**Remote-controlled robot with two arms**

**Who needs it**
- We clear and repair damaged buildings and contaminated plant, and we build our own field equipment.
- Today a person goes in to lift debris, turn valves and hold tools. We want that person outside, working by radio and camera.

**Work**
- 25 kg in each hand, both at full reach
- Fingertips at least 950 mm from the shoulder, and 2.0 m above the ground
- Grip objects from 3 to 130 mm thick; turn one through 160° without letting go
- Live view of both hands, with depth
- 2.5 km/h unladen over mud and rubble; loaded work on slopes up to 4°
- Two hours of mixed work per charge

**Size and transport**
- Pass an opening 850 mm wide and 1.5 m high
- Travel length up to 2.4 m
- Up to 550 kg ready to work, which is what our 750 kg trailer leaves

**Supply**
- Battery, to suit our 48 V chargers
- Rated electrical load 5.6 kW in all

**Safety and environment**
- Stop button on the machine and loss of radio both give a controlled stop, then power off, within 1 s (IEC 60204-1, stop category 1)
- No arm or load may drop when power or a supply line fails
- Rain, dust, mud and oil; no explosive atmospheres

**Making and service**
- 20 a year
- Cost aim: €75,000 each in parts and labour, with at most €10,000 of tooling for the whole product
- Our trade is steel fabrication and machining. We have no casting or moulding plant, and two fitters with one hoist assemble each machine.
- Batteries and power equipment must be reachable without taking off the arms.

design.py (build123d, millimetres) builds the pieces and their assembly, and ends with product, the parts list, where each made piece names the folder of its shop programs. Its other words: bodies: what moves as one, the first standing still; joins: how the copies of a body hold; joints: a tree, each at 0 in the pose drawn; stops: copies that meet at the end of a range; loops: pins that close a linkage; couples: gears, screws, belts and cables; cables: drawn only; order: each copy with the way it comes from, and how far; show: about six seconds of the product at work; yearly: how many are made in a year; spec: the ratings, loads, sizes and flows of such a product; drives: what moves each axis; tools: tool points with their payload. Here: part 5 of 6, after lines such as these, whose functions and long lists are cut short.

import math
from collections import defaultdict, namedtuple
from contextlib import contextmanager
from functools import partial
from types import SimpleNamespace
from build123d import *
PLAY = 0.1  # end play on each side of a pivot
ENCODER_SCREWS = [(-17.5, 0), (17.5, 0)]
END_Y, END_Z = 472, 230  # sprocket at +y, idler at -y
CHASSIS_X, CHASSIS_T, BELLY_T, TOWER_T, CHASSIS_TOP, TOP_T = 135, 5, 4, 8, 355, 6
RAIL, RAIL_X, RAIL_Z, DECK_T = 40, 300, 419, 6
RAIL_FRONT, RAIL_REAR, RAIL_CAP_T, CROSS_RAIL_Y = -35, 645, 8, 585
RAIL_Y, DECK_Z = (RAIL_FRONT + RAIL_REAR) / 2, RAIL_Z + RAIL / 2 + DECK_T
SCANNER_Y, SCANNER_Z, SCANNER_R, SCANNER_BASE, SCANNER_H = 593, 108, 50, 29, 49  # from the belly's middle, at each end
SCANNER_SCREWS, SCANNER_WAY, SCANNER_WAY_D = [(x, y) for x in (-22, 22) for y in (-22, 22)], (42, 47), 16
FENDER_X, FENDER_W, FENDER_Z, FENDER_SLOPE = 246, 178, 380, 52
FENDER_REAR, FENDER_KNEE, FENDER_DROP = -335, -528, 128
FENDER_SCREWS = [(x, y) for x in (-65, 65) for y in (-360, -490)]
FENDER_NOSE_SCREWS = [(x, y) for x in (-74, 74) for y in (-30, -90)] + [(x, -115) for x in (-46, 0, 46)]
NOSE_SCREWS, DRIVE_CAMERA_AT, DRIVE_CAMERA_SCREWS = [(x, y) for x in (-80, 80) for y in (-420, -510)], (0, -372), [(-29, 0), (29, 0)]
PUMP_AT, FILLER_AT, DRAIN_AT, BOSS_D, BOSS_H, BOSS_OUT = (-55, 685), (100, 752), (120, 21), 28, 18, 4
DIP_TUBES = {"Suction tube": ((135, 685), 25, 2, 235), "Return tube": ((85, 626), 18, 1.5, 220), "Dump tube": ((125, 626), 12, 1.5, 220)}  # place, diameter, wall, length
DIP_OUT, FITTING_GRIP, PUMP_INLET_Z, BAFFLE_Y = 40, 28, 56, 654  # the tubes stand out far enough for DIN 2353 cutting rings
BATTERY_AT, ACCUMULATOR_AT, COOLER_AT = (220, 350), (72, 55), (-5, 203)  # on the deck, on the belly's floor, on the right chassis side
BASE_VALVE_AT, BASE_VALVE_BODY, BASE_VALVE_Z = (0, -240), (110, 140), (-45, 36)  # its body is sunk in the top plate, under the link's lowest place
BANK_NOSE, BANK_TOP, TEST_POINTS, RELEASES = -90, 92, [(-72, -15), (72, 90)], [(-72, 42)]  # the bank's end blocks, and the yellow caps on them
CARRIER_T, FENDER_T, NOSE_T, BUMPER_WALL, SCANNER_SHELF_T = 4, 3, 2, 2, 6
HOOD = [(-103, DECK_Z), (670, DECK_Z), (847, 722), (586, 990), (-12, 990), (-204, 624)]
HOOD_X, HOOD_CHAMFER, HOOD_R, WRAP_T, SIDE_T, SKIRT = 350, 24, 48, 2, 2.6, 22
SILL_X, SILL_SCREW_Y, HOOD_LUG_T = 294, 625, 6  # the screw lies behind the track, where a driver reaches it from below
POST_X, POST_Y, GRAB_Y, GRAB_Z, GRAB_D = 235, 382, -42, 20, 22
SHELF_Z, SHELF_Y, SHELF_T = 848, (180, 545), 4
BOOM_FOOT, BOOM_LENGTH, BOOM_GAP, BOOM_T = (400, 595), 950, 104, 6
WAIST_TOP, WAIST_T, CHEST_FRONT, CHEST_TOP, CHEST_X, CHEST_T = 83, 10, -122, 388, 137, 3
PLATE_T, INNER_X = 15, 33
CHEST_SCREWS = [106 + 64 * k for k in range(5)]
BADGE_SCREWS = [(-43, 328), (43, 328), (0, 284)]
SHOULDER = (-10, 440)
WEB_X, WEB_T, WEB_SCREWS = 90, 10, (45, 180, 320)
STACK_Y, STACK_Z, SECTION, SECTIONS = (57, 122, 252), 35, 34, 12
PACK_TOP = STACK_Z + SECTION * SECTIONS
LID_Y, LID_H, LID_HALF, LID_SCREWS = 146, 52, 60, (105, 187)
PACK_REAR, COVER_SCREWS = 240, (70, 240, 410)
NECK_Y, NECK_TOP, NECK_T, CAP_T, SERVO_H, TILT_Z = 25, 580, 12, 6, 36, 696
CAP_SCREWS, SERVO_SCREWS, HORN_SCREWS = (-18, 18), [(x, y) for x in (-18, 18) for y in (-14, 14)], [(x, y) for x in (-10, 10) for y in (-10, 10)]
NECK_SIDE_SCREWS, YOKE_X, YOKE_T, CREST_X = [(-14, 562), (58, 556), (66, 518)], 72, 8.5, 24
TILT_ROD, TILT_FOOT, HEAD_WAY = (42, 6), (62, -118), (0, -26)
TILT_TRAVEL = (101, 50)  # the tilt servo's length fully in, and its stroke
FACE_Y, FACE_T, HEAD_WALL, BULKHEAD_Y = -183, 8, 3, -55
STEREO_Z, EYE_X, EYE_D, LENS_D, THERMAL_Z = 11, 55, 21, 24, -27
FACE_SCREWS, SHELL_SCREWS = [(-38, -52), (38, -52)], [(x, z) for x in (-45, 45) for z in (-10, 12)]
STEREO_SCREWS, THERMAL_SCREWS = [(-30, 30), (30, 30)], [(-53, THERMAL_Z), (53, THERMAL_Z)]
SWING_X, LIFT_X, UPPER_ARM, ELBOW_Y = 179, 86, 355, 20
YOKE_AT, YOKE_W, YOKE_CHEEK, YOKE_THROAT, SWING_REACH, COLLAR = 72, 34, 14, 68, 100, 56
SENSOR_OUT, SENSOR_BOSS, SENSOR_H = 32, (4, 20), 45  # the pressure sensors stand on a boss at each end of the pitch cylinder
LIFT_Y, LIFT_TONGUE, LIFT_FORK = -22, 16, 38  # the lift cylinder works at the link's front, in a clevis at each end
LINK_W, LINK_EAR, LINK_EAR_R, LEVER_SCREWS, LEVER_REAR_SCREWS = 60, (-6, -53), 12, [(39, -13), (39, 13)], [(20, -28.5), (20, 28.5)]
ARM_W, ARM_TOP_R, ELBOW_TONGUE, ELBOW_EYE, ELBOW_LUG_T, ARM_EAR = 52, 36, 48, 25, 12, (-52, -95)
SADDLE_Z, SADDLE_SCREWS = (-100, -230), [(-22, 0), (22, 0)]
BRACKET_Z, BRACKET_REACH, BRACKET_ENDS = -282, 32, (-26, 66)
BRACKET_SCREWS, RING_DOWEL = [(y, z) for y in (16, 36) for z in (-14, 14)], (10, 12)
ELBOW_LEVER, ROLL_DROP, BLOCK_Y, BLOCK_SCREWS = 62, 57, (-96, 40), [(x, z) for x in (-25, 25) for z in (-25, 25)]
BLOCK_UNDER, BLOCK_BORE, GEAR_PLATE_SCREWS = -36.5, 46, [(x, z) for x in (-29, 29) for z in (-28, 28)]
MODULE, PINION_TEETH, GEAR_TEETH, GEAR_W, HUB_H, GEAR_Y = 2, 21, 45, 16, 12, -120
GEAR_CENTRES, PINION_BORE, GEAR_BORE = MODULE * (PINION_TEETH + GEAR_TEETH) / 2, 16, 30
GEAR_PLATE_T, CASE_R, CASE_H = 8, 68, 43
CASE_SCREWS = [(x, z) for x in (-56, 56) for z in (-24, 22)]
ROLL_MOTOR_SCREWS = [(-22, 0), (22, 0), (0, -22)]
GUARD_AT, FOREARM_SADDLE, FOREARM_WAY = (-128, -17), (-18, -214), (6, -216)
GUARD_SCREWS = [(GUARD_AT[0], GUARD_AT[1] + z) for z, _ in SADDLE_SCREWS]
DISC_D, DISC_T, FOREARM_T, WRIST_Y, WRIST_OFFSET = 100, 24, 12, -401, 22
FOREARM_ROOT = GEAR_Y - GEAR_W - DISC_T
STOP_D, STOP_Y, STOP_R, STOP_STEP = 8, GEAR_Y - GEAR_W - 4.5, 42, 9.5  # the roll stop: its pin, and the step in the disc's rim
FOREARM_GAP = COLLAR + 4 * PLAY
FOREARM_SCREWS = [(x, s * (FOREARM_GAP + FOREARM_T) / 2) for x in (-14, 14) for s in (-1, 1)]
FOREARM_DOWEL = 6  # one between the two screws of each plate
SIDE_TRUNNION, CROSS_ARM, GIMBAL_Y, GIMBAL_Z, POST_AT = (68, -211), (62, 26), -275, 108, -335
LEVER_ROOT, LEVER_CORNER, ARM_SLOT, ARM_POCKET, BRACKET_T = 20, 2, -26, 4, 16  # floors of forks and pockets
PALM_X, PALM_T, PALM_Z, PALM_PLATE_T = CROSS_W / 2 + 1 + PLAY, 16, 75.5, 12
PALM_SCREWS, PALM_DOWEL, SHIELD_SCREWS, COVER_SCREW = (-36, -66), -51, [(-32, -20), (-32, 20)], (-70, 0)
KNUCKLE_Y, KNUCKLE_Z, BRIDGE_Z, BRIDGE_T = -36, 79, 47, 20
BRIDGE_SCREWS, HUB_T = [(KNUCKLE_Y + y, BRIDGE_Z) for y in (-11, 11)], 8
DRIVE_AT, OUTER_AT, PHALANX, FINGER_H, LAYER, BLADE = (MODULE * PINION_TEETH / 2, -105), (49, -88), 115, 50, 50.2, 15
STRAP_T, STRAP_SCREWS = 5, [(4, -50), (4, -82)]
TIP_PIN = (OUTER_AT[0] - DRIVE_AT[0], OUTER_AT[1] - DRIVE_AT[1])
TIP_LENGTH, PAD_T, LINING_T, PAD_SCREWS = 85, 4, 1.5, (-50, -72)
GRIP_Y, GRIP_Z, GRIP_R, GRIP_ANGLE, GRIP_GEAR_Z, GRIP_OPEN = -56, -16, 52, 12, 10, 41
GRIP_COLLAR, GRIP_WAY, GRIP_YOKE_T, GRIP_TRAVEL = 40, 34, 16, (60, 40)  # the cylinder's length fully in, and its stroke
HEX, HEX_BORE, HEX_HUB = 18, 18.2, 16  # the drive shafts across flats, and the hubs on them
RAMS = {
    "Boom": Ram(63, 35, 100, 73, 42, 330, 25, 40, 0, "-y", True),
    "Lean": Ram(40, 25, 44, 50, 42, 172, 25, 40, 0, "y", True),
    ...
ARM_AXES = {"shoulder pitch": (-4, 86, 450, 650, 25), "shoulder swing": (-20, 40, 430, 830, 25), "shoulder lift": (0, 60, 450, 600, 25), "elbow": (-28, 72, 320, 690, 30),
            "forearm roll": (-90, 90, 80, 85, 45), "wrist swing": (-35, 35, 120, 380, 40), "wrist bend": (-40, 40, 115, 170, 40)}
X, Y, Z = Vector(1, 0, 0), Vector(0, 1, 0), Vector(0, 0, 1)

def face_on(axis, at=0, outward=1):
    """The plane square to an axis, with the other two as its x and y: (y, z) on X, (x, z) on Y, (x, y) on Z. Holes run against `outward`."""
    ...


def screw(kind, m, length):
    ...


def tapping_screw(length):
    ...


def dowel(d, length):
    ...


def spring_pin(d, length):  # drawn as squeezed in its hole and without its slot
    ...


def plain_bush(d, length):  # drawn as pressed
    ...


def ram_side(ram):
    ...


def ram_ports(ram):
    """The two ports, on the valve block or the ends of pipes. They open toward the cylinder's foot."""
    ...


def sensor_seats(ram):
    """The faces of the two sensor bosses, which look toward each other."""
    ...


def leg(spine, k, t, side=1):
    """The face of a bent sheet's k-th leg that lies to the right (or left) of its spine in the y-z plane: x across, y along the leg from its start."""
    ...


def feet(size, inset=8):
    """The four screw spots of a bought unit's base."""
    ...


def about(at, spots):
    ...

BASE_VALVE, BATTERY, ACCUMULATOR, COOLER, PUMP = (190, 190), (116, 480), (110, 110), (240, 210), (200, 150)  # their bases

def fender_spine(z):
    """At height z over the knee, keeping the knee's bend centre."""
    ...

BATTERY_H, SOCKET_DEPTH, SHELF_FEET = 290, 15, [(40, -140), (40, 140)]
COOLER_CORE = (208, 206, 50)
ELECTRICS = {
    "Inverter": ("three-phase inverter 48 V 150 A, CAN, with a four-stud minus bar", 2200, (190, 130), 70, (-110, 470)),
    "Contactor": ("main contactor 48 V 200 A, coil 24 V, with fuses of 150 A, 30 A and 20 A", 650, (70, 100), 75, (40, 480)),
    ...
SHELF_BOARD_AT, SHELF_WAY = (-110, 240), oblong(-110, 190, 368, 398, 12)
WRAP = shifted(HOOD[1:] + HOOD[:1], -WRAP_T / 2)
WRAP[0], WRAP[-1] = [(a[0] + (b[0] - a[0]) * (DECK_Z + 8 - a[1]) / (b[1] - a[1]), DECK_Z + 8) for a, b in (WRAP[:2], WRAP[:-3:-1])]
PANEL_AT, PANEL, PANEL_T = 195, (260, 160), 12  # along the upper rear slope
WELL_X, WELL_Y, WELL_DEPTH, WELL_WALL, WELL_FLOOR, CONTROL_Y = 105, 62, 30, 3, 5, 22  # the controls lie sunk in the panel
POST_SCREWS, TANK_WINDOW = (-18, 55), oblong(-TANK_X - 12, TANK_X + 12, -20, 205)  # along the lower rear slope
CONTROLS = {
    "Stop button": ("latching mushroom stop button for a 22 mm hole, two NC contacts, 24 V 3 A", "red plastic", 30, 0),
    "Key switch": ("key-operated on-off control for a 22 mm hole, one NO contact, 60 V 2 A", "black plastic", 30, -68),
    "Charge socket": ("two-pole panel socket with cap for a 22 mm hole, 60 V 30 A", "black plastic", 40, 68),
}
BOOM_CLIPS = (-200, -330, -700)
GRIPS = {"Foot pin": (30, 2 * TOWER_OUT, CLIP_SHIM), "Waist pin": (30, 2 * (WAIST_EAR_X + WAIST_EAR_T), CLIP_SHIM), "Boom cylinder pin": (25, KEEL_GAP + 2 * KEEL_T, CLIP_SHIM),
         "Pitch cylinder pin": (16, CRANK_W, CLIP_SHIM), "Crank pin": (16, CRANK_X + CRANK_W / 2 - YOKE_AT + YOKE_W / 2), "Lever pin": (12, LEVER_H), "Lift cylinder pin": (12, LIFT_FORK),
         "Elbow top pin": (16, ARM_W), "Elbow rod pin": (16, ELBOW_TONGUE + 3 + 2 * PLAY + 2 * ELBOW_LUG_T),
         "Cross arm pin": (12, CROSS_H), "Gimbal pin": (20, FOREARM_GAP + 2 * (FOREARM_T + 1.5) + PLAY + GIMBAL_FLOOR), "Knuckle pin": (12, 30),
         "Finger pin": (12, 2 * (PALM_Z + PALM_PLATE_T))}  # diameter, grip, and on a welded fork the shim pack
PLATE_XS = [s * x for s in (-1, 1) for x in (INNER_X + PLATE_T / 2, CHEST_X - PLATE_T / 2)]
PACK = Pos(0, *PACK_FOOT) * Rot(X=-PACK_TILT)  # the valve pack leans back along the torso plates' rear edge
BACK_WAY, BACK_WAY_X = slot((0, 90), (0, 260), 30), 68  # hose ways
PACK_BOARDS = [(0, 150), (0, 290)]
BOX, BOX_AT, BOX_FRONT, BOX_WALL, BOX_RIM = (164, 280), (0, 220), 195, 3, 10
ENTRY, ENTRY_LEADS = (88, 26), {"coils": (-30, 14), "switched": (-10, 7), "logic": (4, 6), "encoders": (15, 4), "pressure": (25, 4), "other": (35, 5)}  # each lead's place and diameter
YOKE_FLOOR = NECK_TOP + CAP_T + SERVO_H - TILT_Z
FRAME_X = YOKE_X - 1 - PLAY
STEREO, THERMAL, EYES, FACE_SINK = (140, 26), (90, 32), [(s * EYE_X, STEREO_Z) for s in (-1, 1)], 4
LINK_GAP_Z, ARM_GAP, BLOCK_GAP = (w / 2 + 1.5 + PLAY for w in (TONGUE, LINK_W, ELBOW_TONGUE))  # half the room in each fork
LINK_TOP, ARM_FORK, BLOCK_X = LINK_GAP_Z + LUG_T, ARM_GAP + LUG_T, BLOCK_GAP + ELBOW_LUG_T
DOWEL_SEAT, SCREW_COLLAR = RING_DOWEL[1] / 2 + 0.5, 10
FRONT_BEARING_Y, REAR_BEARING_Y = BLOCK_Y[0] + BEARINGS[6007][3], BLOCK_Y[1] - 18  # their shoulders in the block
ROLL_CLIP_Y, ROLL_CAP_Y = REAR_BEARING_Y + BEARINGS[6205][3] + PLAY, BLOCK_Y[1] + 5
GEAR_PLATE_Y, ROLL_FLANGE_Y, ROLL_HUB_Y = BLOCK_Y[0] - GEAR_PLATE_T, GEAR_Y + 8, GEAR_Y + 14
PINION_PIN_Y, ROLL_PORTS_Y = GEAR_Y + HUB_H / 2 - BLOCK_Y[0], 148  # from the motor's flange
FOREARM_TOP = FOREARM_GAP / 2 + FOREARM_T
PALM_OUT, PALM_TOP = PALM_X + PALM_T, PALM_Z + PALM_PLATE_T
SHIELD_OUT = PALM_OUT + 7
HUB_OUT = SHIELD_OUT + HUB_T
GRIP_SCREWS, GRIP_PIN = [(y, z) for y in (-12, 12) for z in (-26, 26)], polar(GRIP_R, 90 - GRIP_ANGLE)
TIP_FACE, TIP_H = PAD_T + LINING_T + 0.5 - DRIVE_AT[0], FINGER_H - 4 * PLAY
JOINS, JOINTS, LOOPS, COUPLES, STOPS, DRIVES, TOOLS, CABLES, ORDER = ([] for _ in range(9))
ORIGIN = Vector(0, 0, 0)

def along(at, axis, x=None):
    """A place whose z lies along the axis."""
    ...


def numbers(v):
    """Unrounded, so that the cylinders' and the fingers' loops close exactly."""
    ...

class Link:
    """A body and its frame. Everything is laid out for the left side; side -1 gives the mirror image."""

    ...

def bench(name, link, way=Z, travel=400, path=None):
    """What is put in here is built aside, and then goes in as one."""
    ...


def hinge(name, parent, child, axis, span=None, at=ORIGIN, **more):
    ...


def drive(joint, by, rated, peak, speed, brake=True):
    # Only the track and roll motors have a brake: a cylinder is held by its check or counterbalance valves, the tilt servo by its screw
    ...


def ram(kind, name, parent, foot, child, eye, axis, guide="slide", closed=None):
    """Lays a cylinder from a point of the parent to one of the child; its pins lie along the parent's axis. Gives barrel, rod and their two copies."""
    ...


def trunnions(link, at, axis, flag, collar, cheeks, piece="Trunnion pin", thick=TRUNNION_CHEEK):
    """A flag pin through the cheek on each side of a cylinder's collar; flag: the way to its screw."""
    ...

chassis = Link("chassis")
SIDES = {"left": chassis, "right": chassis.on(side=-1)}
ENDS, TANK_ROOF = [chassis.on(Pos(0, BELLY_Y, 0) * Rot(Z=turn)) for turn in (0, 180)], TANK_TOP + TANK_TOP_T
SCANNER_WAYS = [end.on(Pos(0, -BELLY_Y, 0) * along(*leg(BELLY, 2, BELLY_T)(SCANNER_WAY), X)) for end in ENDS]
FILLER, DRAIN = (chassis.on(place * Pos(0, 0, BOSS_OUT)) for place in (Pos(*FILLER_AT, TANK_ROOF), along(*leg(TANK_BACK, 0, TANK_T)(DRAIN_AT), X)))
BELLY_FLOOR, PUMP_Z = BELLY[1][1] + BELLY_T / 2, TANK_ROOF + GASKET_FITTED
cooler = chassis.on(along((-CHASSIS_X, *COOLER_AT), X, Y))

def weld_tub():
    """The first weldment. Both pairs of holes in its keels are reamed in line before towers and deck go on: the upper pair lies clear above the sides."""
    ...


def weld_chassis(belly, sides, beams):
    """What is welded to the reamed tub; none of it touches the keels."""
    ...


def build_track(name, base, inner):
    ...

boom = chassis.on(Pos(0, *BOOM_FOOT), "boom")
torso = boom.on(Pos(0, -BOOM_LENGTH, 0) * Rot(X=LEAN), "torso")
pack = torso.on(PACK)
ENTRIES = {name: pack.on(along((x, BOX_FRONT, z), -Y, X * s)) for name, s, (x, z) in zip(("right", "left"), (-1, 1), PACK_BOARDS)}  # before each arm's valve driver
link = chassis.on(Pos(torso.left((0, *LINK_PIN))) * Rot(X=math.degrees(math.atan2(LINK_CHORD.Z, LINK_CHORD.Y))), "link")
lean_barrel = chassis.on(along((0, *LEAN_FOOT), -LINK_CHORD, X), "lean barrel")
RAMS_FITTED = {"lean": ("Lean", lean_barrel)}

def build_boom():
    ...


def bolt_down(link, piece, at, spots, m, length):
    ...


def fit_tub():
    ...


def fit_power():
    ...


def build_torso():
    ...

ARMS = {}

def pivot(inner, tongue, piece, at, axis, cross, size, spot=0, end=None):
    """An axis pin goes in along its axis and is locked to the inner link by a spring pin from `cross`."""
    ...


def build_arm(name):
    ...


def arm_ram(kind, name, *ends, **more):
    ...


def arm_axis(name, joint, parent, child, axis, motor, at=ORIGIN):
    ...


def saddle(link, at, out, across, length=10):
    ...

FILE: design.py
def build_upper_arm(name, arm):
    pitch, swing, upper = arm.pitch, arm.swing, arm.upper
    foot, eye = (LINK_EAR[0], LIFT_Y, LINK_EAR[1]), (-ARM_W / 2 - BRACKET_REACH, LIFT_Y, BRACKET_Z)
    with bench(f"{name} shoulder link", swing, X):
        yoke = swing.put("Shoulder link")
        for s in (-1, 1):
            swing.bush(20, Z * s * LINK_GAP_Z, -Z * s, yoke)
        swing.put("Swing lever", way=-Y)
        swing.screws(screw("Cap screw", 8, 40), LEVER_SCREWS, face_on("Y", -LINK_W / 2 - LEVER_ROOT, -1))
        swing.screws(screw("Cap screw", 8, 70), LEVER_REAR_SCREWS, face_on("Y", LINK_W / 2))
    pivot(pitch, arm.spindle, "Swing pin", (SWING_X, 0, 0), Z, -Y, (6, 40), end=LINK_TOP)
    swing.encoder(Z * LINK_TOP, Z, Y)
    cylinder = arm_ram("Lift", name, swing, foot, upper, eye, Y)
    swing.step(cylinder, X, path=[-Z * 30, X * 400])
    swing.pin("Lift cylinder pin", foot, -Y, clip_beyond=[X * 400])
    arm_axis(name, "shoulder lift", swing, upper, -Y, cylinder)

    with bench(f"{name} upper arm", upper, X):
        bone = upper.put("Upper arm")
        for s in (-1, 1):
            upper.bush(20, Y * s * ARM_GAP, -Y * s, bone)
        for y, z in BRACKET_SCREWS[:2]:  # ring dowels take the cylinder's thrust off the screws
            upper.put(spring_pin(*RING_DOWEL), along((-ARM_W / 2 - RING_DOWEL[1] / 2, y, BRACKET_Z + z), X), -X, 15, press=[bone])
        upper.put(f"{name.title()} lift bracket", (-ARM_W / 2, 0, BRACKET_Z), -X)
        for y, z in BRACKET_SCREWS:
            upper.put("Screw collar", along((ARM_W / 2 - DOWEL_SEAT, y, BRACKET_Z + z), X), X, 15)
        upper.screws(screw("Cap screw", 5, 70), about((0, BRACKET_Z), BRACKET_SCREWS), face_on("X", ARM_W / 2 - DOWEL_SEAT + SCREW_COLLAR))
        for z in SADDLE_Z:
            saddle(upper, (0, ARM_FORK, z), Y, X)
    pivot(swing, yoke, "Lift pin", (LIFT_X, 0, 0), -Y, Z, (6, 40), end=ARM_FORK)
    upper.encoder(-Y * ARM_FORK, -Y, X)
    upper.put("Pin cap", along(Y * ARM_FORK, Y, X), Y, 20)
    upper.screws(screw("Cap screw", 3, 12), ENCODER_SCREWS, face_on("Y", ARM_FORK + 5))
    upper.pin("Lift cylinder pin", eye, -Y)

    cylinder = arm_ram("Swing", name, pitch, (YOKE_AT, -SWING_REACH, 0), swing, (LIFT_X, -SWING_REACH, 0), Z)
    pitch.step(cylinder, -Y)
    trunnions(pitch, (YOKE_AT, -SWING_REACH, 0), Z, Y, COLLAR, [arm.crank] * 2, "Swing trunnion pin", YOKE_CHEEK)
    swing.pin("Lever pin", (LIFT_X, -SWING_REACH, 0), Z)
    arm_axis(name, "shoulder swing", pitch, swing, Z, cylinder)
    return bone


def build_elbow(name, arm):
    """The elbow block with the roll drive, and the forearm that turns in it."""
    elbow, fore = arm.elbow, arm.fore
    pinion = elbow.on(Pos(0, BLOCK_Y[0], -GEAR_CENTRES), f"{name} roll pinion")
    block = elbow.put("Elbow block")
    for s in (-1, 1):
        elbow.bush(20, (s * BLOCK_GAP, 0, ROLL_DROP), -X * s, block, 11.5)
    rings = [elbow.bearing(size, fore.body, Y * y, Y * s, block, None) for size, y, s in ((6007, FRONT_BEARING_Y, -1), (6205, REAR_BEARING_Y, 1))]
    elbow.put("Gear plate", way=-Y)
    elbow.step(motor := [elbow.place("Roll motor", (0, BLOCK_Y[0], -GEAR_CENTRES)), pinion.place("Roll motor shaft")], Y)
    elbow.screws(screw("Countersunk screw", 6, 20), GEAR_PLATE_SCREWS, face_on("Y", GEAR_PLATE_Y, -1))
    elbow.screws(screw("Countersunk screw", 6, 16), about((0, -GEAR_CENTRES), ROLL_MOTOR_SCREWS), face_on("Y", GEAR_PLATE_Y, -1))
    small = pinion.put("Pinion", along((0, GEAR_Y - BLOCK_Y[0], 0), -Y, -Z), -Y)
    pinion.put(spring_pin(6, 30), (0, PINION_PIN_Y, -15), -Z, 40, press=[small, motor[1]])
    case = elbow.put("Gear case", way=-Y)
    elbow.screws(screw("Cap screw", 5, 20), CASE_SCREWS, face_on("Y", BLOCK_Y[0]))
    for s in (-1, 1):
        elbow.put("Gear guard", (s * (CASE_R + 1.5), 0, 0), X * s)
    elbow.screws(screw("Button screw", 4, 10), GUARD_SCREWS, face_on("X", CASE_R + 3))
    saddle(elbow, (-CASE_R - 3, *GUARD_AT), -X, Z, 14)

    arm.plates = []
    with bench(f"{name} forearm", fore, -Y):
        for s in (-1, 1):
            with bench(f"{name} forearm plate {s}", fore, Z * s):
                arm.plates.append(sheet := fore.put("Forearm plate", Z * s * (FOREARM_TOP - FOREARM_T / 2)))
                fore.bush(16, (0, WRIST_Y, s * FOREARM_GAP / 2), -Z * s, sheet)
                fore.bush(20, (0, GIMBAL_Y, s * FOREARM_TOP), Z * s, sheet, 11.5)
                fore.put(dowel(FOREARM_DOWEL, 20), along((0, FOREARM_ROOT - 10, s * (FOREARM_TOP - FOREARM_T / 2)), Y), Y, 20, press=[sheet])
            if s < 0:
                saddle(fore, (*FOREARM_SADDLE, -FOREARM_GAP / 2), Z, Y)
                fore.put("Forearm post", Y * POST_AT)
            fore.screws(screw("Button screw", 6, 25), [(0, POST_AT)], face_on("Z", s * FOREARM_TOP, s))
        rim = fore.put("Forearm disc", along(Y * FOREARM_ROOT, Y, X), Y)
        big = fore.put("Roll gear", along(Y * GEAR_Y, -Y, -Z), Y)
        spindle = fore.put("Roll shaft", along(ORIGIN, Y, X), Y)
        fore.magnet(Y * ROLL_CAP_Y, Y, spindle)
        fore.screws(screw("Cap screw", 6, 65), FOREARM_SCREWS, face_on("Y", ROLL_FLANGE_Y))
    JOINS.extend([ring, spindle, "press"] for ring in rings)
    fore.circlip(25, Y * (ROLL_CLIP_Y + PLAY / 2), Y, spindle)
    peg = elbow.put("Stop pin", (0, STOP_Y, STOP_R + 3), travel=30, press=[case])
    STOPS.extend({"joint": f"{name} forearm roll", "at": end, "between": [rim, peg]} for end in ARM_AXES["forearm roll"][:2])
    elbow.put("Roll cap", Y * BLOCK_Y[1], Y, 30)
    elbow.screws(screw("Cap screw", 5, 16), BLOCK_SCREWS, face_on("Y", ROLL_CAP_Y))
    elbow.encoder(Y * ROLL_CAP_Y, Y, X, 10)
    arm_axis(name, "forearm roll", elbow, fore, Y, motor)
    hinge(f"{name} roll pinion", elbow, pinion, Y)
    COUPLES.append({"follows": f"{name} roll pinion", "drive": f"{name} forearm roll", "ratio": -GEAR_TEETH / PINION_TEETH, "between": [small, big]})


def build_wrist(name, arm):
    fore, cross, hand = arm.fore, arm.cross, arm.hand
    gimbal, knuckle = fore.on(Pos(0, GIMBAL_Y, 0), f"{name} gimbal"), hand.on(Pos(0, KNUCKLE_Y, 0), f"{name} knuckle")
    block = cross.put("Wrist cross", way=-Y)
    pivot(cross, block, "Wrist swing pin", ORIGIN, -Z, -X, (5, 40), end=FOREARM_TOP)
    fore.encoder((0, WRIST_Y, -FOREARM_TOP), -Z, X)
    cylinder = arm_ram("Wrist swing", name, fore, (*SIDE_TRUNNION, 0), cross, (*CROSS_ARM, 0), -Z)
    fore.step(cylinder, X)
    trunnions(fore, (*SIDE_TRUNNION, 0), -Z, -X, COLLAR, arm.plates)
    cross.pin("Cross arm pin", (*CROSS_ARM, 0), Z)
    arm_axis(name, "wrist swing", fore, cross, Z, cylinder)
    stirrup = gimbal.put("Gimbal yoke")
    gimbal.pin("Gimbal pin", Z * (GRIPS["Gimbal pin"][1] / 2 - FOREARM_TOP - 1.5), Z, press=[stirrup])

    cylinder = arm_ram("Wrist bend", name, gimbal, Z * GIMBAL_Z, knuckle, Z * KNUCKLE_Z, X, guide="turn-slide")
    with bench(f"{name} hand", fore, -Y):
        build_hand(name, hand, knuckle, cylinder)
    hand.put("Encoder hub", along(X * SHIELD_OUT, X, Y), X, 20)
    pivot(cross, block, "Wrist bend pin", (0, -WRIST_OFFSET, 0), X, Z, (5, 40), 32, HUB_OUT)
    hand.encoder(X * HUB_OUT, X, Y, 16)
    hinge(f"{name} gimbal", fore, gimbal, Z)
    hinge(f"{name} knuckle", hand, knuckle, Z)
    trunnions(gimbal, Z * GIMBAL_Z, X, -Z, RAMS["Wrist bend"].collar, [stirrup] * 2)
    arm_axis(name, "wrist bend", cross, hand, X, cylinder)


def build_hand(name, hand, knuckle, wrist_cylinder):
    """Two fingers on the outer side and a thumb between them, each on two parallel links."""
    halves = {"finger": hand, "thumb": hand.on(Rot(Y=180))}
    drives = {k: half.on(Pos(*DRIVE_AT, 0), f"{name} {k} drive") for k, half in halves.items()}

    def palm_plate(s):
        name = hand.put("Palm plate", Z * s * (PALM_TOP - PALM_PLATE_T / 2))
        for x in (-DRIVE_AT[0], DRIVE_AT[0]):
            hand.bush(12, (x, DRIVE_AT[1], s * PALM_Z), -Z * s, name)
        return name

    def locked(link, piece, at, z, way):
        hub = link.put(piece, at, way, 200)
        link.put("Set screw", along((HEX / 2 + 6, 0, z), X), X, 10)
        return hub

    def tip_bush(link, bar, z):
        link.put(plain_bush(8, BLADE), (0, -PHALANX, z - BLADE / 2), travel=20, press=[bar])

    def fasten(sheet, s):
        hand.dowels(5, 20, [(x, PALM_DOWEL) for x in walls], face_on("Z", s * PALM_TOP, s), sheet)
        hand.screws(screw("Cap screw", 5, 20), [(x, y) for x in walls for y in PALM_SCREWS], face_on("Z", s * PALM_TOP, s))

    walls, sole = [s * (PALM_X + PALM_T / 2) for s in (-1, 1)], palm_plate(-1)
    for s in (-1, 1):
        wall = hand.put("Palm side", X * s * (PALM_X + PALM_T / 2))
        hand.bush(16, X * s * PALM_X, -X * s, wall)
    fasten(sole, -1)
    with bench(f"{name} finger drive", hand):
        link = drives["finger"]
        link.magnet(Z * PALM_TOP, Z, link.put("Finger shaft"))
        wheels = [locked(link, "Grip gear", Z * GRIP_GEAR_Z, GRIP_GEAR_Z - HUB_H / 2, Z)]
        locked(link, "Grip crank", Z * GRIP_Z, GRIP_Z, -Z)
        for s in (-1, 1):
            tip_bush(link, locked(link, "Drive link", Z * s * LAYER, s * LAYER, Z * s), s * LAYER)
    with bench(f"{name} thumb drive", hand):
        link = hand.on(Pos(-DRIVE_AT[0], DRIVE_AT[1], 0), drives["thumb"].body)
        link.put("Thumb shaft")
        tip_bush(link, locked(link, "Drive link", ORIGIN, 0, -Z), 0)
        wheels.append(locked(link, "Grip gear", along(Z * (GRIP_GEAR_Z + GEAR_W), -Z, X), GRIP_GEAR_Z + GEAR_W + HUB_H / 2, Z))
    mount = hand.on(Pos(foot := (-PALM_OUT - GRIP_YOKE_T / 2, GRIP_Y, GRIP_Z)))
    barrel, _, cylinder = ram("Grip", f"{name} grip", hand, foot, drives["finger"], (*GRIP_PIN, GRIP_Z), Z, closed=GRIP_TRAVEL)
    RAMS_FITTED[f"{name} grip"] = (None, barrel)
    with bench(f"{name} grip cylinder", hand, -X):
        yoke = mount.put("Grip yoke")
        hand.step(cylinder, -X)
        for s in (-1, 1):
            mount.dowels(8, 20, [(0, 0)], face_on("Z", s * 32, s), yoke)
    mount.screws(screw("Cap screw", 5, 30), GRIP_SCREWS, face_on("X", -GRIP_YOKE_T / 2, -1))
    drives["finger"].on(body=f"{name} grip rod").put("Crank dowel", (*GRIP_PIN, GRIP_Z - 12), press=[cylinder[1]])
    hinge(f"{name} grip", hand, drives["finger"], Z, (0, GRIP_OPEN))
    hinge(f"{name} thumb", hand, drives["thumb"], -Z)
    COUPLES.append({"follows": f"{name} thumb", "drive": f"{name} grip", "ratio": -1, "between": wheels[::-1]})
    drive(f"{name} grip", cylinder, 138, 180, 14)  # 600 N at the pads

    digits, pins = [], []
    for kind, half in halves.items():
        at = Vector(OUTER_AT[0] * (1 if kind == "finger" else -1), OUTER_AT[1], PALM_TOP)
        pins.append((at, hand.put("Finger pin", along(at - Z * 2 * PALM_TOP, -Z), -Z, 180)))
        for layer in (-1, 0, 1):
            z = layer * LAYER * (1 if kind == "finger" else -1)
            way = Z if kind == "finger" else -Z
            if (layer == 0) == (kind == "finger"):
                half.put("Finger spacer", (*OUTER_AT, z), way)
                continue
            digit = f"{name} " + {-1: "lower finger", 0: "thumb", 1: "upper finger"}[layer]
            outer = half.on(Pos(*OUTER_AT, z), f"{digit} link")
            with bench(outer.body, outer, way):
                bar = outer.put("Finger link")
                for s in (-1, 1):
                    outer.put(plain_bush(12, 20), along(Z * s * (FINGER_H / 2 - 1), -Z * s), Z * s, 25, press=[bar])
                tip_bush(outer, bar, 0)
            hinge(outer.body, hand, outer, Z)
            digits.append((kind, layer, outer, half.on(Pos(DRIVE_AT[0], DRIVE_AT[1] - PHALANX, z), f"{digit} tip")))
    with bench(f"{name} wrist bridge", hand):
        hand.bush(20, (0, KNUCKLE_Y, BRIDGE_Z + BRIDGE_T / 2), Z, hand.put("Wrist bridge", Z * BRIDGE_Z), 21.5)
        knuckle.circlip(20, Z * (BRIDGE_Z - BRIDGE_T / 2 - 1.5 * PLAY), -Z, knuckle.put("Knuckle"))
        knuckle.step(wrist_cylinder, Z)
        knuckle.pin("Knuckle pin", Z * KNUCKLE_Z, X)
    for s in (-1, 1):
        hand.screws(screw("Countersunk screw", 5, 25), BRIDGE_SCREWS, face_on("X", s * PALM_OUT, s))
    with bench(f"{name} palm top", hand):
        roof = palm_plate(1)
    for at, pin in pins:
        hand.circlip(12, at + Z * 2.5 * PLAY, Z, pin)
    fasten(roof, 1)
    hand.encoder((*DRIVE_AT, PALM_TOP), Z, Y)
    under = hand.on(along((*DRIVE_AT, -PALM_TOP), -Z, Y))
    under.put("Pin cap", travel=20)
    under.screws(screw("Cap screw", 3, 12), ENCODER_SCREWS, face_on("Z", 5))
    for kind, layer, outer, tip in sorted(digits, key=lambda digit: abs(digit[1])):
        with bench(tip.body, tip, -Y):
            end = tip.put("Fingertip")
            jaw = tip.put(f"{kind.title()} pad", way=-X)
            tip.put(f"{kind.title()} lining", way=-X, glue=[jaw])
            tip.screws(screw("Countersunk screw", 4, 12), [(y, 0) for y in PAD_SCREWS], face_on("X", TIP_FACE - PAD_T, -1))
        for x, y in ((0, 0), TIP_PIN):
            length = 60 if layer and x else 50  # the longer ones stand out through a strap
            tip.put(dowel(8, length), along((x, y, -25 * (layer or 1)), Z * (layer or 1)), Z * (layer or 1), 55, press=[end])
        if layer:
            outer.put("Finger strap", Z * layer * (FINGER_H + STRAP_T) / 2, Z * layer, 20)
            outer.screws(screw("Cap screw", 4, 12), STRAP_SCREWS, face_on("Z", layer * (FINGER_H / 2 + STRAP_T), layer))
        hinge(tip.body, drives[kind], tip, Z)
        LOOPS.append({"between": [outer.body, tip.body], "at": tip.point((*TIP_PIN, 0)), "axis": tip.way(Z)})
        if not layer:
            TOOLS.append({"on": jaw, "at": hand.point((0, DRIVE_AT[1] - PHALANX - 55, 0)), "payload_kg": 25})
    for piece, x in (("Wrist shield", 1), ("Wrist cover", 3), ("Encoder plate", 5.5)):
        hand.put(piece, X * (PALM_OUT + x), X)
    hand.screws(screw("Button screw", 4, 20), SHIELD_SCREWS, face_on("X", SHIELD_OUT))
    hand.screws(screw("Button screw", 5, 12), [COVER_SCREW], face_on("X", PALM_OUT + 4))


neck = torso.on(Pos(0, NECK_Y, TILT_Z), "neck")
head = neck.on(body="head")


def build_head():
    cap = torso.on(Pos(0, NECK_Y, NECK_TOP))
    cap.put("Neck cap")
    cap.screws(screw("Countersunk screw", 5, 16), [(0, y) for y in CAP_SCREWS], face_on("Z", CAP_T))
    cap.step(servo := [cap.place("Pan servo", Z * CAP_T), cap.on(body="neck").place("Pan servo flange", Z * CAP_T)], Z)
    for spots in (SERVO_SCREWS[:2], SERVO_SCREWS[2:]):
        cap.screws(screw("Cap screw", 4, 12), spots, face_on("Z", 0, -1))
    yoke = neck.put("Head yoke")
    neck.screws(screw("Cap screw", 4, 14), HORN_SCREWS, face_on("Z", YOKE_FLOOR + 8))
    for s in (-1, 1):
        neck.bush(8, X * s * YOKE_X, -X * s, yoke)
    frame = head.put("Head frame")
    for s in (-1, 1):
        head.put(dowel(8, 26), along(X * s * (FRAME_X - 15.5), X * s), X * s, 40, glue=[frame])
    barrel, _, tilt = ram("Tilt servo", "tilt", neck, (0, *TILT_FOOT), head, (0, *TILT_ROD), -X, closed=TILT_TRAVEL)
    RAMS_FITTED["tilt"] = (None, barrel)
    neck.step(tilt, Y, 60)
    neck.put("Grooved pin 4x36", along((-18, *TILT_FOOT), X), X, 50, press=[yoke])
    head.put("Grooved pin 4x50", along((-25, *TILT_ROD), X), X, 70, press=[frame])
    head.put("Head shell", way=-Y)
    head.screws(tapping_screw(13), SHELL_SCREWS, face_on("Y", BULKHEAD_Y - 4, -1))
    with bench("face", head, -Y):
        head.put("Face plate", way=-Y)
        head.step([head.place("Stereo camera"), *[head.place("Camera eye", along((x, FACE_Y + 4, z), -Y)) for x, z in EYES]], Y)
        head.put("Thermal camera", way=Y)
        head.screws(tapping_screw(9.5), STEREO_SCREWS + THERMAL_SCREWS, face_on("Y", FACE_Y + FACE_T + 3))
    head.screws(tapping_screw(13), FACE_SCREWS, face_on("Y", FACE_Y + FACE_SINK, -1))
    hinge("neck pan", torso, neck, Z, (-90, 90))
    hinge("head tilt", neck, head, X, (-35, 35))
    drive("neck pan", servo, 5, 6, 60, False)
    drive("head tilt", tilt, 6, 8, 60)  # 200 N on a lever of 32 to 42


def fit_chest():
    torso.put("Chest plate", way=-Y, travel=100)
    torso.screws(screw("Button screw", 5, 12), [(x, z) for x in PLATE_XS[1::2] for z in CHEST_SCREWS], face_on("Y", CHEST_FRONT, -1))
    torso.put("Badge plate", way=-Y)
    torso.screws(screw("Cap screw", 4, 6), BADGE_SCREWS, face_on("Y", CHEST_FRONT - 3, -1))


panel = chassis.on(along(*leg(WRAP, 1, WRAP_T)((0, PANEL_AT)), -X))
controls = {name: panel.on(Pos(x, CONTROL_Y, -WELL_DEPTH)) for name, (*_, x) in CONTROLS.items()}


def fit_hood():
    """It lifts off as one after four screws, with the torso in place. The stop panel comes out first; plugged in again, it runs the robot without the hood."""
    with bench("hood", chassis, Z, 900):
        wrap = chassis.put("Hood wrap")
        for c in SIDES.values():
            sill = c.put("Hood sill", X * SILL_X, X, weld=[wrap])
            c.put("Hood lug", Y * (RAIL_FRONT - RAIL_CAP_T - HOOD_LUG_T / 2), -Z, weld=[sill])
        posts = [chassis.put("Rail post", (s * POST_X, POST_Y, HOOD[3][1])) for s in (-1, 1)]
        chassis.screws(screw("Cap screw", 6, 16), [(s * POST_X, POST_Y + y) for s in (-1, 1) for y in POST_SCREWS], face_on("Z", HOOD[3][1] - WRAP_T, -1))
        rail = chassis.put("Grab rail", (0, POST_Y + GRAB_Y, HOOD[3][1] + GRAB_Z), X, 600, glue=posts)
        for c in SIDES.values():
            c.put("Rail plug", along((POST_X + 10, POST_Y + GRAB_Y, HOOD[3][1] + GRAB_Z), X), X, 20, press=[rail])
        for x, y in feet(PANEL, 12):
            panel.put("Clinch nut", along((x, y, -WRAP_T), -Z), -Z, 10, press=[wrap])
        chassis.on(along(*leg(WRAP, 0, WRAP_T)((0, 0)), -X)).put("Tail frame", glue=[wrap])
        for piece, s in (("Left hood side", 1), ("Right hood side", -1)):  # bonded, as is the tail frame, with polyurethane panel adhesive
            chassis.put(piece, X * s * HOOD_X, X * s, glue=[wrap])
    for c in SIDES.values():
        c.screws(screw("Cap screw", 6, 14), [(RAIL_X, RAIL_Z)], face_on("Y", RAIL_FRONT - RAIL_CAP_T - HOOD_LUG_T, -1))
        c.screws(screw("Cap screw", 6, 20), [(SILL_X, SILL_SCREW_Y)], face_on("Z", DECK_Z - DECK_T, -1), [-Z * RAIL])
        c.screws(screw("Button screw", 6, 8), [(RAIL_X, RAIL_Z)], face_on("Y", RAIL_REAR + RAIL_CAP_T))  # it closes the rear cap's thread
    with bench("stop panel", panel):
        panel.put("Stop panel")
        for name, control in controls.items():
            control.put(name)
            control.put(f"{name} nut", -Z * (WELL_FLOOR + 6), -Z, 30)
            control.put(f"{name} terminals", way=-Z, travel=30)
    panel.screws(screw("Button screw", 4, 20), feet(PANEL, 12), face_on("Z", PANEL_T))


def fit_fenders():
    bolt_down(chassis, "Base valve bank", (*BASE_VALVE_AT, CHASSIS_TOP), feet(BASE_VALVE), 6, 12)
    bank = chassis.on(Pos(*BASE_VALVE_AT, CHASSIS_TOP))
    for piece, spots, on in (("Test point", TEST_POINTS, face_on("Z", BANK_TOP)), ("Release knob", RELEASES, face_on("Y", BANK_NOSE, -1))):
        for at, out in map(on, spots):
            bank.put(piece, along(at, out), out, 12)
    for end, way in zip(ENDS, SCANNER_WAYS):
        way.put("Belly trim", travel=10, snap=["Belly pan-1"])
        end.put("Laser scanner", (0, SCANNER_Y, SCANNER_Z), Y)
        end.screws(screw("Button screw", 5, 12), about((0, SCANNER_Y), SCANNER_SCREWS), face_on("Z", SCANNER_Z - SCANNER_SHELF_T, -1))
    chassis.put("Nose cover")
    chassis.screws(screw("Button screw", 5, 8), NOSE_SCREWS, face_on("Z", CHASSIS_TOP + NOSE_T))
    bolt_down(chassis, "Drive camera", (*DRIVE_CAMERA_AT, CHASSIS_TOP), DRIVE_CAMERA_SCREWS, 6, 12)
    spine = fender_spine(CARRIER_T + FENDER_T / 2)
    for c in SIDES.values():
        fender = c.on(Pos(FENDER_X, 0, 0))
        fender.put("Fender")
        fender.screws(screw("Button screw", 4, 8), FENDER_SCREWS, face_on("Z", FENDER_Z + CARRIER_T + FENDER_T))
        fender.screws(screw("Button screw", 4, 8), [(x, math.dist(*spine[1:]) - FENDER_DROP - y) for x, y in FENDER_NOSE_SCREWS], leg(spine, 1, FENDER_T))


weld_chassis(*weld_tub())
BELTS = [build_track(name, side, f"Inner track plate-{k}") for k, (name, side) in enumerate(SIDES.items(), 1)]
fit_fenders()
fit_tub()
build_boom()
fit_power()
build_torso()
for name in SIDES:
    build_arm(name)
fit_chest()
build_head()
fit_hood()
ORDER.extend({"put": [belt], "in_place": "wound"} for belt in BELTS)  # they are endless, and are levered on over the slackened idler


# ---------------------------------------------------------------- hoses and cables
# Hoses and leads end on their unit's face, without their fittings and plugs, and a bundle of leads is one cable
# Oil, 120 bar, 19 L/min: tank (16 L) > strainer > suction tube > pump with its relief valve > accumulator block > base valve bank (tracks, boom, lean) > valve stacks (arms)
# > cooler and filter > return tube. Closed centres: the inverter runs the pump only as fast as the pressure sensor asks, and for travel at 3 km/h up to 27 L/min at 85 bar or less.
# The accumulator block's dump valve has its own hose to the dump tube, so that a stop empties the accumulator and the pressure line into the tank.
# Cooling air comes in through the chassis sides' front windows and leaves through the cooler and the right side's grille, outside the hood.
# 48 V, 150 A: two batteries in parallel > fuse and contactor > inverter > pump motor (5 kW, held by the inverter to 4.8 kW and 100 A), all in 25 mm2. The charge socket has a 30 A fuse.
# Minus: the inverter's minus bar takes both batteries (25 mm2), the converter and the charge socket (6 mm2 each, as their plus leads). It is not switched.
# 24 V, 33 A: converter, fed through a 20 A fuse ahead of the contactor and started by the key switch > safety relay (19 A, 0.2 A of it for the overload controller), cooler fan (3.3 A), and computer (2.5 A),
# which hands it on with CAN to each valve driver's J17 (0.6 A: its controller, its encoders on J18, the beacon) and with Ethernet to the cameras and scanners (1.1 A).
# Switched 24 V: each valve driver has its own relay contact and its own 2 x 1.5 mm2 lead to J19. Coils take 0.8 A, one of a section at a time.
# The shelf's driver works the base bank and the dump valve (4 A) and reads the pressure sensor on J24; the left arm's takes 6.4 A; the right arm's, with the neck servos on J23, 8.1 A.
# The spring brakes of the track and roll motors lift with the oil that drives them. Valves on each cylinder hold it if a hose bursts.
# CAN: computer > inverter, valve drivers, the position and pressure sensors of the boom's and link's cylinders, the tracks' speed sensors, neck servos,
# and in each arm a chain of eight encoders and the pitch cylinder's two pressure sensors (J18). The overload controller listens on all three buses.
# Ethernet: computer > driving camera and the two laser scanners, and > network switch > the head's two cameras.
# Stop button (two channels, in series with the overload controller's two contacts) and radio watchdog > safety relay. Its instant contact has all axes ramped down; 0.6 s later it drops the contactor and the switched 24 V,
# which opens the dump valve (stop category 1). From 3 km/h that ramp asks 0.14 g.
# With 2 x 25 kg at full reach the centre of mass is 125 behind the front rollers, or 100 with the torso leant forward, and tips at 10 degrees. Loaded or reaching,
# the computer therefore allows 1 km/h and, by its tilt sensor, 5 degrees of slope. The overload controller weighs each hand's load from the pitch cylinder's pressures and the encoders, and the whole
# moment from the boom's and link's; at 110 % it has the computer warn and make only moves that lessen it, and stops the robot if it still grows. Behind that, the pitch's relief gives way at 31 kg a hand, which tips at 7 degrees.
HOSE, LEAD, POWER = "black rubber", "#2b2b2b plastic", "#d8611a plastic"
FINE = 6  # microbore hose, DN3
WAIST_BOW_Y, WAIST_SAG, WAIST_RISER = 115 - BOOM_LENGTH, 42, 46  # all lines hang in a bow between the boom's cheeks, and rise into the valve pack behind the waist


def cable(d, finish, *route):
    """route: a link, then its points, then the next link; a Vector after a point is the cable's direction there."""
    stops = []
    for item in route:
        if isinstance(item, Link):
            on = item
        elif isinstance(item, Vector):
            stops[-1][2] = Vector(on.way(item))
        else:
            stops.append([on.body, Vector(on.point(item)), None])
    legs = [(b[1] - a[1]).normalized() for a, b in zip(stops, stops[1:])]
    CABLES.append({"d": d, "finish": finish, "through": [[body, numbers(at), numbers((way or before + after).normalized())]
                                                         for (body, at, way), before, after in zip(stops, legs[:1] + legs, legs + legs[-1:])]})


def port(joint, k, lead=20):
    """The end of a hose on a cylinder's k-th port pipe; the second one passes beside the first."""
    kind, barrel = RAMS_FITTED[joint]
    mouths = ram_ports(RAMS[kind])
    if RAMS[kind].block or kind == "Elbow":
        return barrel, tuple(mouths[k] - Z * lead), Z, tuple(mouths[k]), Z
    beside = (Y if RAMS[kind].ports == "x" else X) * 7 * k + ram_side(RAMS[kind]) * 8 * k
    return barrel, tuple(mouths[0] + beside - Z * lead), Z, tuple(mouths[k]), Z


def plug(link, at, out, leaving=False):
    """A lead's end on the rim of the encoder whose middle is `at`."""
    return link, tuple(Vector(at) + out * 22), out if leaving else -out


def driver_lead(name, kind, *route):
    """From an arm's valve driver out through its cable entry."""
    x, d = ENTRY_LEADS[kind]
    cable(d, LEAD, ENTRIES[name], (x, 0, BOX_FRONT - PACK_REAR + 8), Z, (x, 0, 8), Z, *route)

def section_z(k):
    return STACK_Z + SECTION * (k + 0.5)


def plumb_arm(name):
    arm, chest = ARMS[name], torso.on(side=ARMS[name].pitch.side)
    valves, swing_barrel = chest.on(PACK), RAMS_FITTED[f"{name} swing"][1]

    def valve(section, k):
        return valves, (162 + 20 * k, STACK_Y[1], section_z(section)), -Y

    def over_the_shoulder(lane, k):
        """Ten hoses lie in two layers on the upper arm's back."""
        x, y = 6 * lane - 12, ARM_FORK + 4 + 6 * k
        return *valve(9 - lane, k), chest, (196 + x + 8 * k, 132 + 7 * k - 4 * lane, 440), Z, arm.upper, (x - 15, y + 52, 64 + 6 * k), -Y, (x, y + 20, -6), -Z

    def behind_the_shoulder(k):
        """The lift cylinder's hoses stand in a free bow over the pitch axis and come down behind the link. The bow lies back as the arm pitches forward."""
        x, y = 2 + 4 * k, 44 + 7 * k
        return *valve(10, k), chest, (162 + 12 * k, 150, 421), -Y, (164 + 8 * k, 108, 465), Z, arm.swing, (x - 3, 80, 96), -Y, (x, y, 55), -Z, (x, y, -40), -Z

    def down_the_arm(lane, k):
        x, y = 6 * lane - 12, ARM_FORK + 4 + 6 * k
        return *over_the_shoulder(lane, k), (x, y, -85), -Z, (x, y, -280), -Z

    def across_the_roll(lane, k):
        """From the saddle on the gear guard to the one in the forearm, in a free bow 230 long; at the ends of the roll the way between them is 155."""
        (y, z), (x, ahead), lift = GUARD_AT, FOREARM_SADDLE, 3.5 + 6.2 * k
        out, z, ahead, floor = -CASE_R - 3 - lift, z + 10 - 6.5 * lane, ahead + 10 - 6.5 * lane, lift - FOREARM_GAP / 2
        return arm.elbow, (out, y + 40, z), -Y, (out, y - 8, z), -Y, arm.fore, (out - 38, ahead - 40, floor - 14 - 6.5 * lane), Vector(1, -1, 0), (x - 14, ahead, floor), X, (x + 6, ahead, floor), X

    def to_the_forearm(lane, k):
        return *down_the_arm(lane, k), arm.elbow, (-BLOCK_X - 14 - 6 * k, 20, 66 - 7 * lane), *across_the_roll(lane, k)

    def up_the_way(lane, k):
        x, y = FOREARM_WAY[0] + 6.5 - 6.5 * k, FOREARM_WAY[1] + 6 - 6.5 * lane
        return *to_the_forearm(lane, k), (x, y, 10), Z, (x, y, FOREARM_TOP), Z

    for k in (0, 1):
        cable(FINE, HOSE, valves, (WEB_X + WEB_T, 90, section_z(3) - 12 * k), -X, (64 + 8 * k, 50, 135 - 8 * k), (64 + 8 * k, 0, 110 - 8 * k),
              chest, (62 + 8 * k, -14, 130), -Z, (80 + 7 * k, -24 + 5 * k, 96), *port(f"{name} pitch", k, 26))
        cable(FINE, HOSE, *valve(11, k), chest, (154 + 10 * k, 134, 522 + 7 * k), (74 + 26 * k, 24, 572), arm.pitch, (26 + 66 * k, -66, 62), swing_barrel, tuple(ram_ports(RAMS["Swing"])[k]), Vector(-1, 0, 1))
        cable(FINE, HOSE, *behind_the_shoulder(k), RAMS_FITTED[f"{name} lift"][1], tuple(ram_ports(RAMS["Lift"])[k]), Vector(k - 1, 0, 0.3))
        cable(FINE, HOSE, *over_the_shoulder(4, k), (46, 52 + 6 * k, -60), *[[(52, -15, -56), (32, -76, -50)], [(52, -8, -74)]][k], *port(f"{name} elbow", k))
        cable(FINE, HOSE, *down_the_arm(3, k), arm.elbow, (12, 106 + 6 * k, -10), -Z, (26 * k - 13, 98, -GEAR_CENTRES), (26 * k - 13, BLOCK_Y[0] + ROLL_PORTS_Y, -GEAR_CENTRES - 8), -Y)
        cable(FINE, HOSE, *up_the_way(0, k), (6 * k, -186 + 8 * k, 125), Z, *port(f"{name} wrist bend", k))
        cable(FINE, HOSE, *up_the_way(1, k), (44, -196, 72 + 6 * k), (104, -124 + 6 * k, 30), *port(f"{name} wrist swing", k))
        cable(FINE, HOSE, *to_the_forearm(2, k), (18, -268, 6 * k - 14), -Y, (-4, -307, 6 * k - 10), (-116 + 6 * k, -360, 6 * k - 10), arm.hand, (-102 + 18 * k, -4, GRIP_Z),
              RAMS_FITTED[f"{name} grip"][1], (0, -15, 10 * k - 23), Y)

    pitch, swing, lift = (INNER_X - 7, *SHOULDER), Z * (LINK_TOP + 7), -Y * (ARM_FORK + 7)
    elbow, roll, yaw = (BLOCK_X + 7, 0, ROLL_DROP), Y * (ROLL_CAP_Y + 7), (0, WRIST_Y, -FOREARM_TOP - 7)
    nod, grip = X * (HUB_OUT + 7), (*DRIVE_AT, PALM_TOP + 7)
    driver_lead(name, "encoders", valves, (22, 110, 320), (24, 50, 356), *plug(chest, pitch, Y))
    cap_end, rod_end = (at + out * SENSOR_H for at, out in (on((0, -SENSOR_OUT)) for on in sensor_seats(RAMS["Pitch"])))
    barrel = RAMS_FITTED[f"{name} pitch"][1]
    driver_lead(name, "pressure", valves, (50, 100, 215), (BACK_WAY_X, 0, 190), -Y, barrel, (-36, 0, cap_end.Z + 10), tuple(cap_end - Vector(8, 0, 8)), X)
    cable(4, LEAD, barrel, tuple(cap_end), Z, tuple(rod_end), Z)
    cable(4, LEAD, *plug(chest, pitch, Z, True), (28, -6, 510), (70, 14, 540), (156, 52, 512), *plug(arm.swing, swing, Y))
    cable(4, LEAD, *plug(arm.swing, swing, -Y, True), (40, -50, 62), *plug(arm.upper, lift, Z))
    cable(4, LEAD, *plug(arm.upper, lift, -Z, True), (36, -56, -50), (42, -10, -90), (29, 44, -170), -Z, (30, 48, -290), -Z, *plug(arm.elbow, elbow, Z))
    cable(4, LEAD, *plug(arm.elbow, elbow, Y, True), (BLOCK_X + 2, 50, 46), *plug(arm.elbow, roll, Z))
    cable(4, LEAD, *plug(arm.elbow, roll, -X, True), (-60, 32, -10), *across_the_roll(3, 0), (26, -262, -23), (31, -330, -40), *plug(arm.fore, yaw, Y))
    cable(4, LEAD, *plug(arm.fore, yaw, X, True), (70, WRIST_Y + 10, -70), *plug(arm.hand, nod, -Z))
    cable(4, LEAD, *plug(arm.hand, nod, Z, True), (72, -50, 74), *plug(arm.hand, grip, X))


def plumb_base():
    bank, under = BASE_VALVE_AT[1] + BASE_VALVE_BODY[1] / 2, CHASSIS_TOP + BASE_VALVE_Z[0]
    low, high, over = under + 11, under + 29, CHASSIS_TOP + 20  # the rows of ports on the bank's rear face
    (x, y), block = ACCUMULATOR_AT, BELLY_FLOOR + 30

    def tank(name):
        (x, y), d, *_ = DIP_TUBES[name]
        return (x, y - d - 14, TANK_ROOF + DIP_OUT + d), Y

    cable(14, HOSE, chassis, (130, PUMP_AT[1] - 38, PUMP_Z + 95), -Y, (120, 545, 600), -Z, (120, 440, 400), (72, 240, 290), (x, 155, 195), -Z, (x, y + 35, block), -Y)
    cable(14, HOSE, chassis, (x, y - 35, block), -Y, (35, bank - 12, under), Z)
    cable(20, HOSE, chassis, (-35, bank - 12, under), -Z, cooler, (-COOLER_CORE[0] / 2, -20, 28), X)
    cable(20, HOSE, cooler, (COOLER_CORE[0] / 2, -75, 28), X, chassis, (-10, 180, 112), (53, 262, 115), Y, (53, 420, 125), (55, 525, 270), Z, (85, 520, 580), Z, *tank("Return tube"))
    cable(10, HOSE, chassis, (x + 22, y + 35, block), Y, (94, 250, 108), Y, (78, 420, 118), (76, 500, 152), (96, 550, 250), Z, (102, 552, 480), Z, (104, 552, 590), Z, *tank("Dump tube"))  # the dump valve's own line
    for name, side in SIDES.items():  # pressure on the left, return on the right
        cable(14, HOSE, side, (47, bank, high), Y, (52, -125, high), (72, 80, 400), (78, 270, 430), Y, (56, 345, 486), boom.on(side=side.side), (18, -85, -36), (16, -190, -4), -Y, (16, BOOM_CLIPS[-1] - 20, -4), -Y,
              (16, WAIST_BOW_Y, -4 - WAIST_SAG), -Y, pack.on(side=side.side), (16, WAIST_RISER + 4, -40), Z, (WEB_X + WEB_T, 130, 125), X)
        cable(14, HOSE, pack, (WEB_X + WEB_T, 75, 165 + 20 * side.side), -X, (-WEB_X - WEB_T, 75, 165 + 20 * side.side), -X)
        for k in (0, 1):
            cable(12, HOSE, side, (34 + 14 * k, bank, low), Y, (88 + 16 * k, 60, low), Y, (88 + 16 * k, 420, 335), Y, (88 + 16 * k, END_Y, END_Z + 50), -Z)
        cable(5, LEAD, side, (50, bank, over), Y, (60, -100, over), (124, 60, 335), (124, 330, 280), (124, END_Y - 44, END_Z), Y)
    for k, s in enumerate((-1, 1)):
        cable(10, HOSE, chassis, (9 * s, bank, low), Y, (9 * s, 150, 305), (9 * s, 300, 250), (9 * s, 412, 125), Y, *port("boom", k, 26))
        cable(10, HOSE, chassis, (30 * s, bank, high), Y, (56 * s, 200, 370), (72 * s, 420, 484), Y, (40 * s, 456, 486), -X * s, *port("lean", k, 36))
    cable(5, LEAD, chassis, (0, bank, low), Y, (0, 150, 305), (0, 300, 270), RAMS_FITTED["boom"][1], (0, -68.5, 80), Y)
    cable(5, LEAD, chassis, (0, bank, high), Y, (0, 140, 345), Y, (0, 250, 320), Y, lean_barrel, (0, -25, 110), Y)


SHELF_TOP, SHELF_WAY_Y = SHELF_Z + SHELF_T / 2, SHELF_WAY.center().Y


def wire_base():
    top, way_y = SHELF_TOP, SHELF_WAY_Y
    at = {name: at for name, (*_, at) in ELECTRICS.items()}
    for side in SIDES.values():
        for k, (unit_x, unit_y) in enumerate(((at["Contactor"][0], at["Contactor"][1] - 36), (at["Inverter"][0] + 50, at["Inverter"][1] - 51))):  # plus, minus
            x, y = unit_x + 8 * side.side, BATTERY_AT[1] + 12 - 24 * k
            cable(10, POWER, side, (BATTERY_AT[0] - 25, y, DECK_Z + BATTERY_H - SOCKET_DEPTH), Z, (140, y, 780 - 10 * k), -X, chassis, (x, way_y, top - 10), Z, (x, unit_y, top + 35), Y)
    cable(10, POWER, chassis, (at["Contactor"][0] - 35, 480, top + 40), -X, (at["Inverter"][0] + 95, 480, top + 40), -X)
    minus = at["Inverter"][0] + 75  # the inverter's minus bar is the star point: both batteries, the converter and the charge socket end on it
    cable(8, POWER, chassis, (minus, at["Inverter"][1] + 51, top + 55), Y, (45, 556, top + 55), X, (at["Converter"][0] - 35, at["Converter"][1] + 51, top + 30), -Y)
    for x in (-130, -110, -90):  # the motor's three phases
        cable(10, POWER, chassis, (x, at["Inverter"][1] + 51, top + 35), Y, (x + 12, 580, 825), -Z, (x + 35, PUMP_AT[1] - 30, TANK_ROOF + 147), Y)
    cable(8, POWER, chassis, (at["Contactor"][0] + 35, 480, top + 30), X, (at["Converter"][0] - 55, 480, top + 30), X)
    cable(8, LEAD, chassis, (160, at["Converter"][1] - 51, top + 25), -Y, (160, at["Computer"][1] + 66, top + 25), -Y)
    cable(8, LEAD, chassis, (at["Computer"][0] - 110, 335, top + 50), -X, (at["Safety relay"][0] + 30, 335, top + 50), -X)
    x, y = at["Overload controller"]  # its leads come up round the shelf's front edge
    front, under = y - 46, SHELF_Z - SHELF_T / 2 - 30
    cable(6, LEAD, chassis, (x - 8, front, under), -Y, (x - 8, 158, top), Z, (x - 8, 205, top + 35), Y, (x - 8, at["Safety relay"][1] - 31, top + 35), Y)  # 24 V and the stop button's two channels
    cable(7, LEAD, chassis, (x + 17, front, under), -Y, (x + 17, 150, top + 15), Z, (x + 52, 230, top + 75), X + Y, (at["Computer"][0] - 110, 262, top + 75), X)  # the three CAN buses
    cable(6, LEAD, chassis, (at["Computer"][0] - 110, 300, top + 30), -X, (-60, 300, top + 30), (-100, at["Inverter"][1] - 51, top + 20), Y)
    cable(6, LEAD, chassis, (at["Safety relay"][0] + 30, 360, top + 70), X, (-20, 400, top + 75), (at["Contactor"][0] - 22, at["Contactor"][1] - 36, top + 58), Y)
    cable(9, POWER, chassis, (120, at["Converter"][1] - 51, top + 25), -Y, (60, 385, top + 70), -X, (-70, 362, top + 55), (at["Safety relay"][0] + 30, 360, top + 35), -X)
    leads = ((7, POWER, "Charge socket", -6, "Contactor", 0, 36, 30), (6, LEAD, "Stop button", 0, "Safety relay", 0, 31, 76), (5, LEAD, "Key switch", 0, "Converter", 0, 51, 20),
             (7, POWER, "Charge socket", 6, "Inverter", 55, 51, 40))  # diameter, finish, control and its terminal, unit and the place on it
    for k, (d, finish, name, pole, unit_, dx, y, z) in enumerate(leads):
        x, bight = at[unit_][0] + dx, 566 + 12 * k  # each lies in a bight, so that the stop panel comes 300 out with its plugs on
        cable(d, finish, chassis, (x, at[unit_][1] + y, top + z), Y, (x, 530, top + z), Y, (x + 45, bight, top + z), X, (285, bight, 820), -Z, (170, bight, 745), -X,
              controls[name], (pole, 0, -70), Z, (pole, 0, -45), Z)
    cable(5, LEAD, chassis, (0, DRIVE_CAMERA_AT[1] + 12, CHASSIS_TOP + 16), Y, (70, -344, 366), X, (112, -306, 366), Y, (114, -60, 400), (118, 90, 560), (118, 120, 830), (118, at["Computer"][1] - 66, top + 40), Y)
    for end, way, x, floor in zip(ENDS, SCANNER_WAYS, (131, 125), (((110, 400, 125), (130, 170, 150), -Y), ((100, -300, 125), Y, (130, 50, 125), Y))):
        cable(5, LEAD, end, (SCANNER_WAY[0], SCANNER_Y - 27, SCANNER_Z + 9), way, (0, 0, 0), -Z, (0, 0, -12), -Z, chassis, *floor, (130, x - 20, 400), Z, (x, 120, 830), (x, at["Computer"][1] - 66, top + 40), Y)
    board = chassis.on(Pos(*SHELF_BOARD_AT, top + 6))
    cable(7, LEAD, chassis, (at["Safety relay"][0], at["Safety relay"][1] - 31, top + 55), -Y, board, (-55, 20, 0), -Z)  # switched 24 V
    cable(6, LEAD, chassis, (at["Computer"][0] - 110, 230, top + 60), -X, board, (-55, -15, 0), -Z)  # 24 V and CAN
    cable(12, LEAD, board, (0, -40, 0), Z, chassis, (-110, 160, 900), -Y, (-110, 120, 830), (-110, 90, 560), (-90, -20, 450), (-72, BASE_VALVE_AT[1] + 120, CHASSIS_TOP + 59), -Y)
    cable(6, LEAD, board, (16, -40, 0), Z, chassis, (-94, 165, 890), -Y, (-94, 130, 830), (-96, 130, 400), -Z, (-70, 130, 270), (-10, 100, 150),
          (ACCUMULATOR_AT[0] - 35, ACCUMULATOR_AT[1], BELLY_FLOOR + 40), X)  # dump valve and pressure sensor
    cable(6, LEAD, chassis, (180, at["Converter"][1] - 51, top + 25), -Y, (180, way_y, top), -Z, (130, 330, 825), (-90, 200, 820), (-124, 130, 700), -Z, (-122, 110, 440), cooler, (12, 100, 80), -Y)  # fan


def wire_torso():
    (relay_x, relay_y), (computer_x, computer_y) = (ELECTRICS[name][-1] for name in ("Safety relay", "Computer"))

    def down_the_boom(x, z, way_x):
        return pack, (x, WAIST_RISER + 14 + z, -40), -Z, boom, (x, WAIST_BOW_Y, z - WAIST_SAG), Y, (x, BOOM_CLIPS[-1] - 20, z), Y, (x, -190, z), Y, (x, -105, z - 7), chassis, (way_x / 3, 366 - z, 720), (way_x, SHELF_WAY_Y + 8, SHELF_TOP), Z

    for name, side in SIDES.items():
        s, z = side.side, PACK_BOARDS[side.side > 0][1]
        driver_lead(name, "coils", pack, ((WEB_X + WEB_T) * s, 110, z), X * s)
        driver_lead(name, "switched", pack, (-10 * s, 150 - 8 * s, z - 50), -Z, *down_the_boom(-4 * s, 0, -95 - 5 * s), (relay_x + 30, relay_y + 22, SHELF_TOP + 40 - 8 * s), -X)
        driver_lead(name, "logic", pack, (4 * s, 132 - 8 * s, z - 50), -Z, *down_the_boom(4 * s, -7.5, computer_x + 10 * s), (computer_x + 10 * s, computer_y + 66, SHELF_TOP + 40), -Y)
    cable(7, LEAD, pack, (0, 34, 408), Vector(0, 4, -3), (0, 52, 300), (0, 52, 120), *down_the_boom(0, -14.5, computer_x), (computer_x, computer_y + 66, SHELF_TOP + 40), -Y)  # Ethernet
    driver_lead("left", "other", pack, (0, LID_Y, 420), Z, (0, LID_Y, PACK_TOP + LID_H), Z)  # beacon
    driver_lead("right", "other", pack, (-44, 120, 250), (-14, 50, 350), torso, (-15, 68, 470), (-30, 62, 570), (-29, NECK_Y, NECK_TOP + 20), Vector(1, -0.5, 0))  # neck servos
    cable(4, LEAD, torso, (-20.5, NECK_Y + 20.5, NECK_TOP + 24), Vector(-1, 1, 0), (-64, 92, 590), (-54, 144, 588), (-14, 142, 600), RAMS_FITTED["tilt"][1], (6, -17, 25), Y)
    for s, z, deep in ((1, STEREO_Z, 32), (-1, THERMAL_Z, 30)):
        cable(5, LEAD, pack, (30 + 6 * s, 19, 422), Vector(0, -4, 3), torso, (62 + 4 * s, 88, 572), Z, (72 + 4 * s, 104, 622), neck, (42 + 4 * s, 34, -48), (20 + 4 * s, -10, -44 - 2 * s),
              head, (HEAD_WAY[0] + 2.6 * s, HEAD_WAY[1], -18), Z, (4 * s, -55, 2), -Y, (10 * s, FACE_Y + deep, z), -Y)


for name in SIDES:
    plumb_arm(name)
plumb_base()
wire_base()
wire_torso()
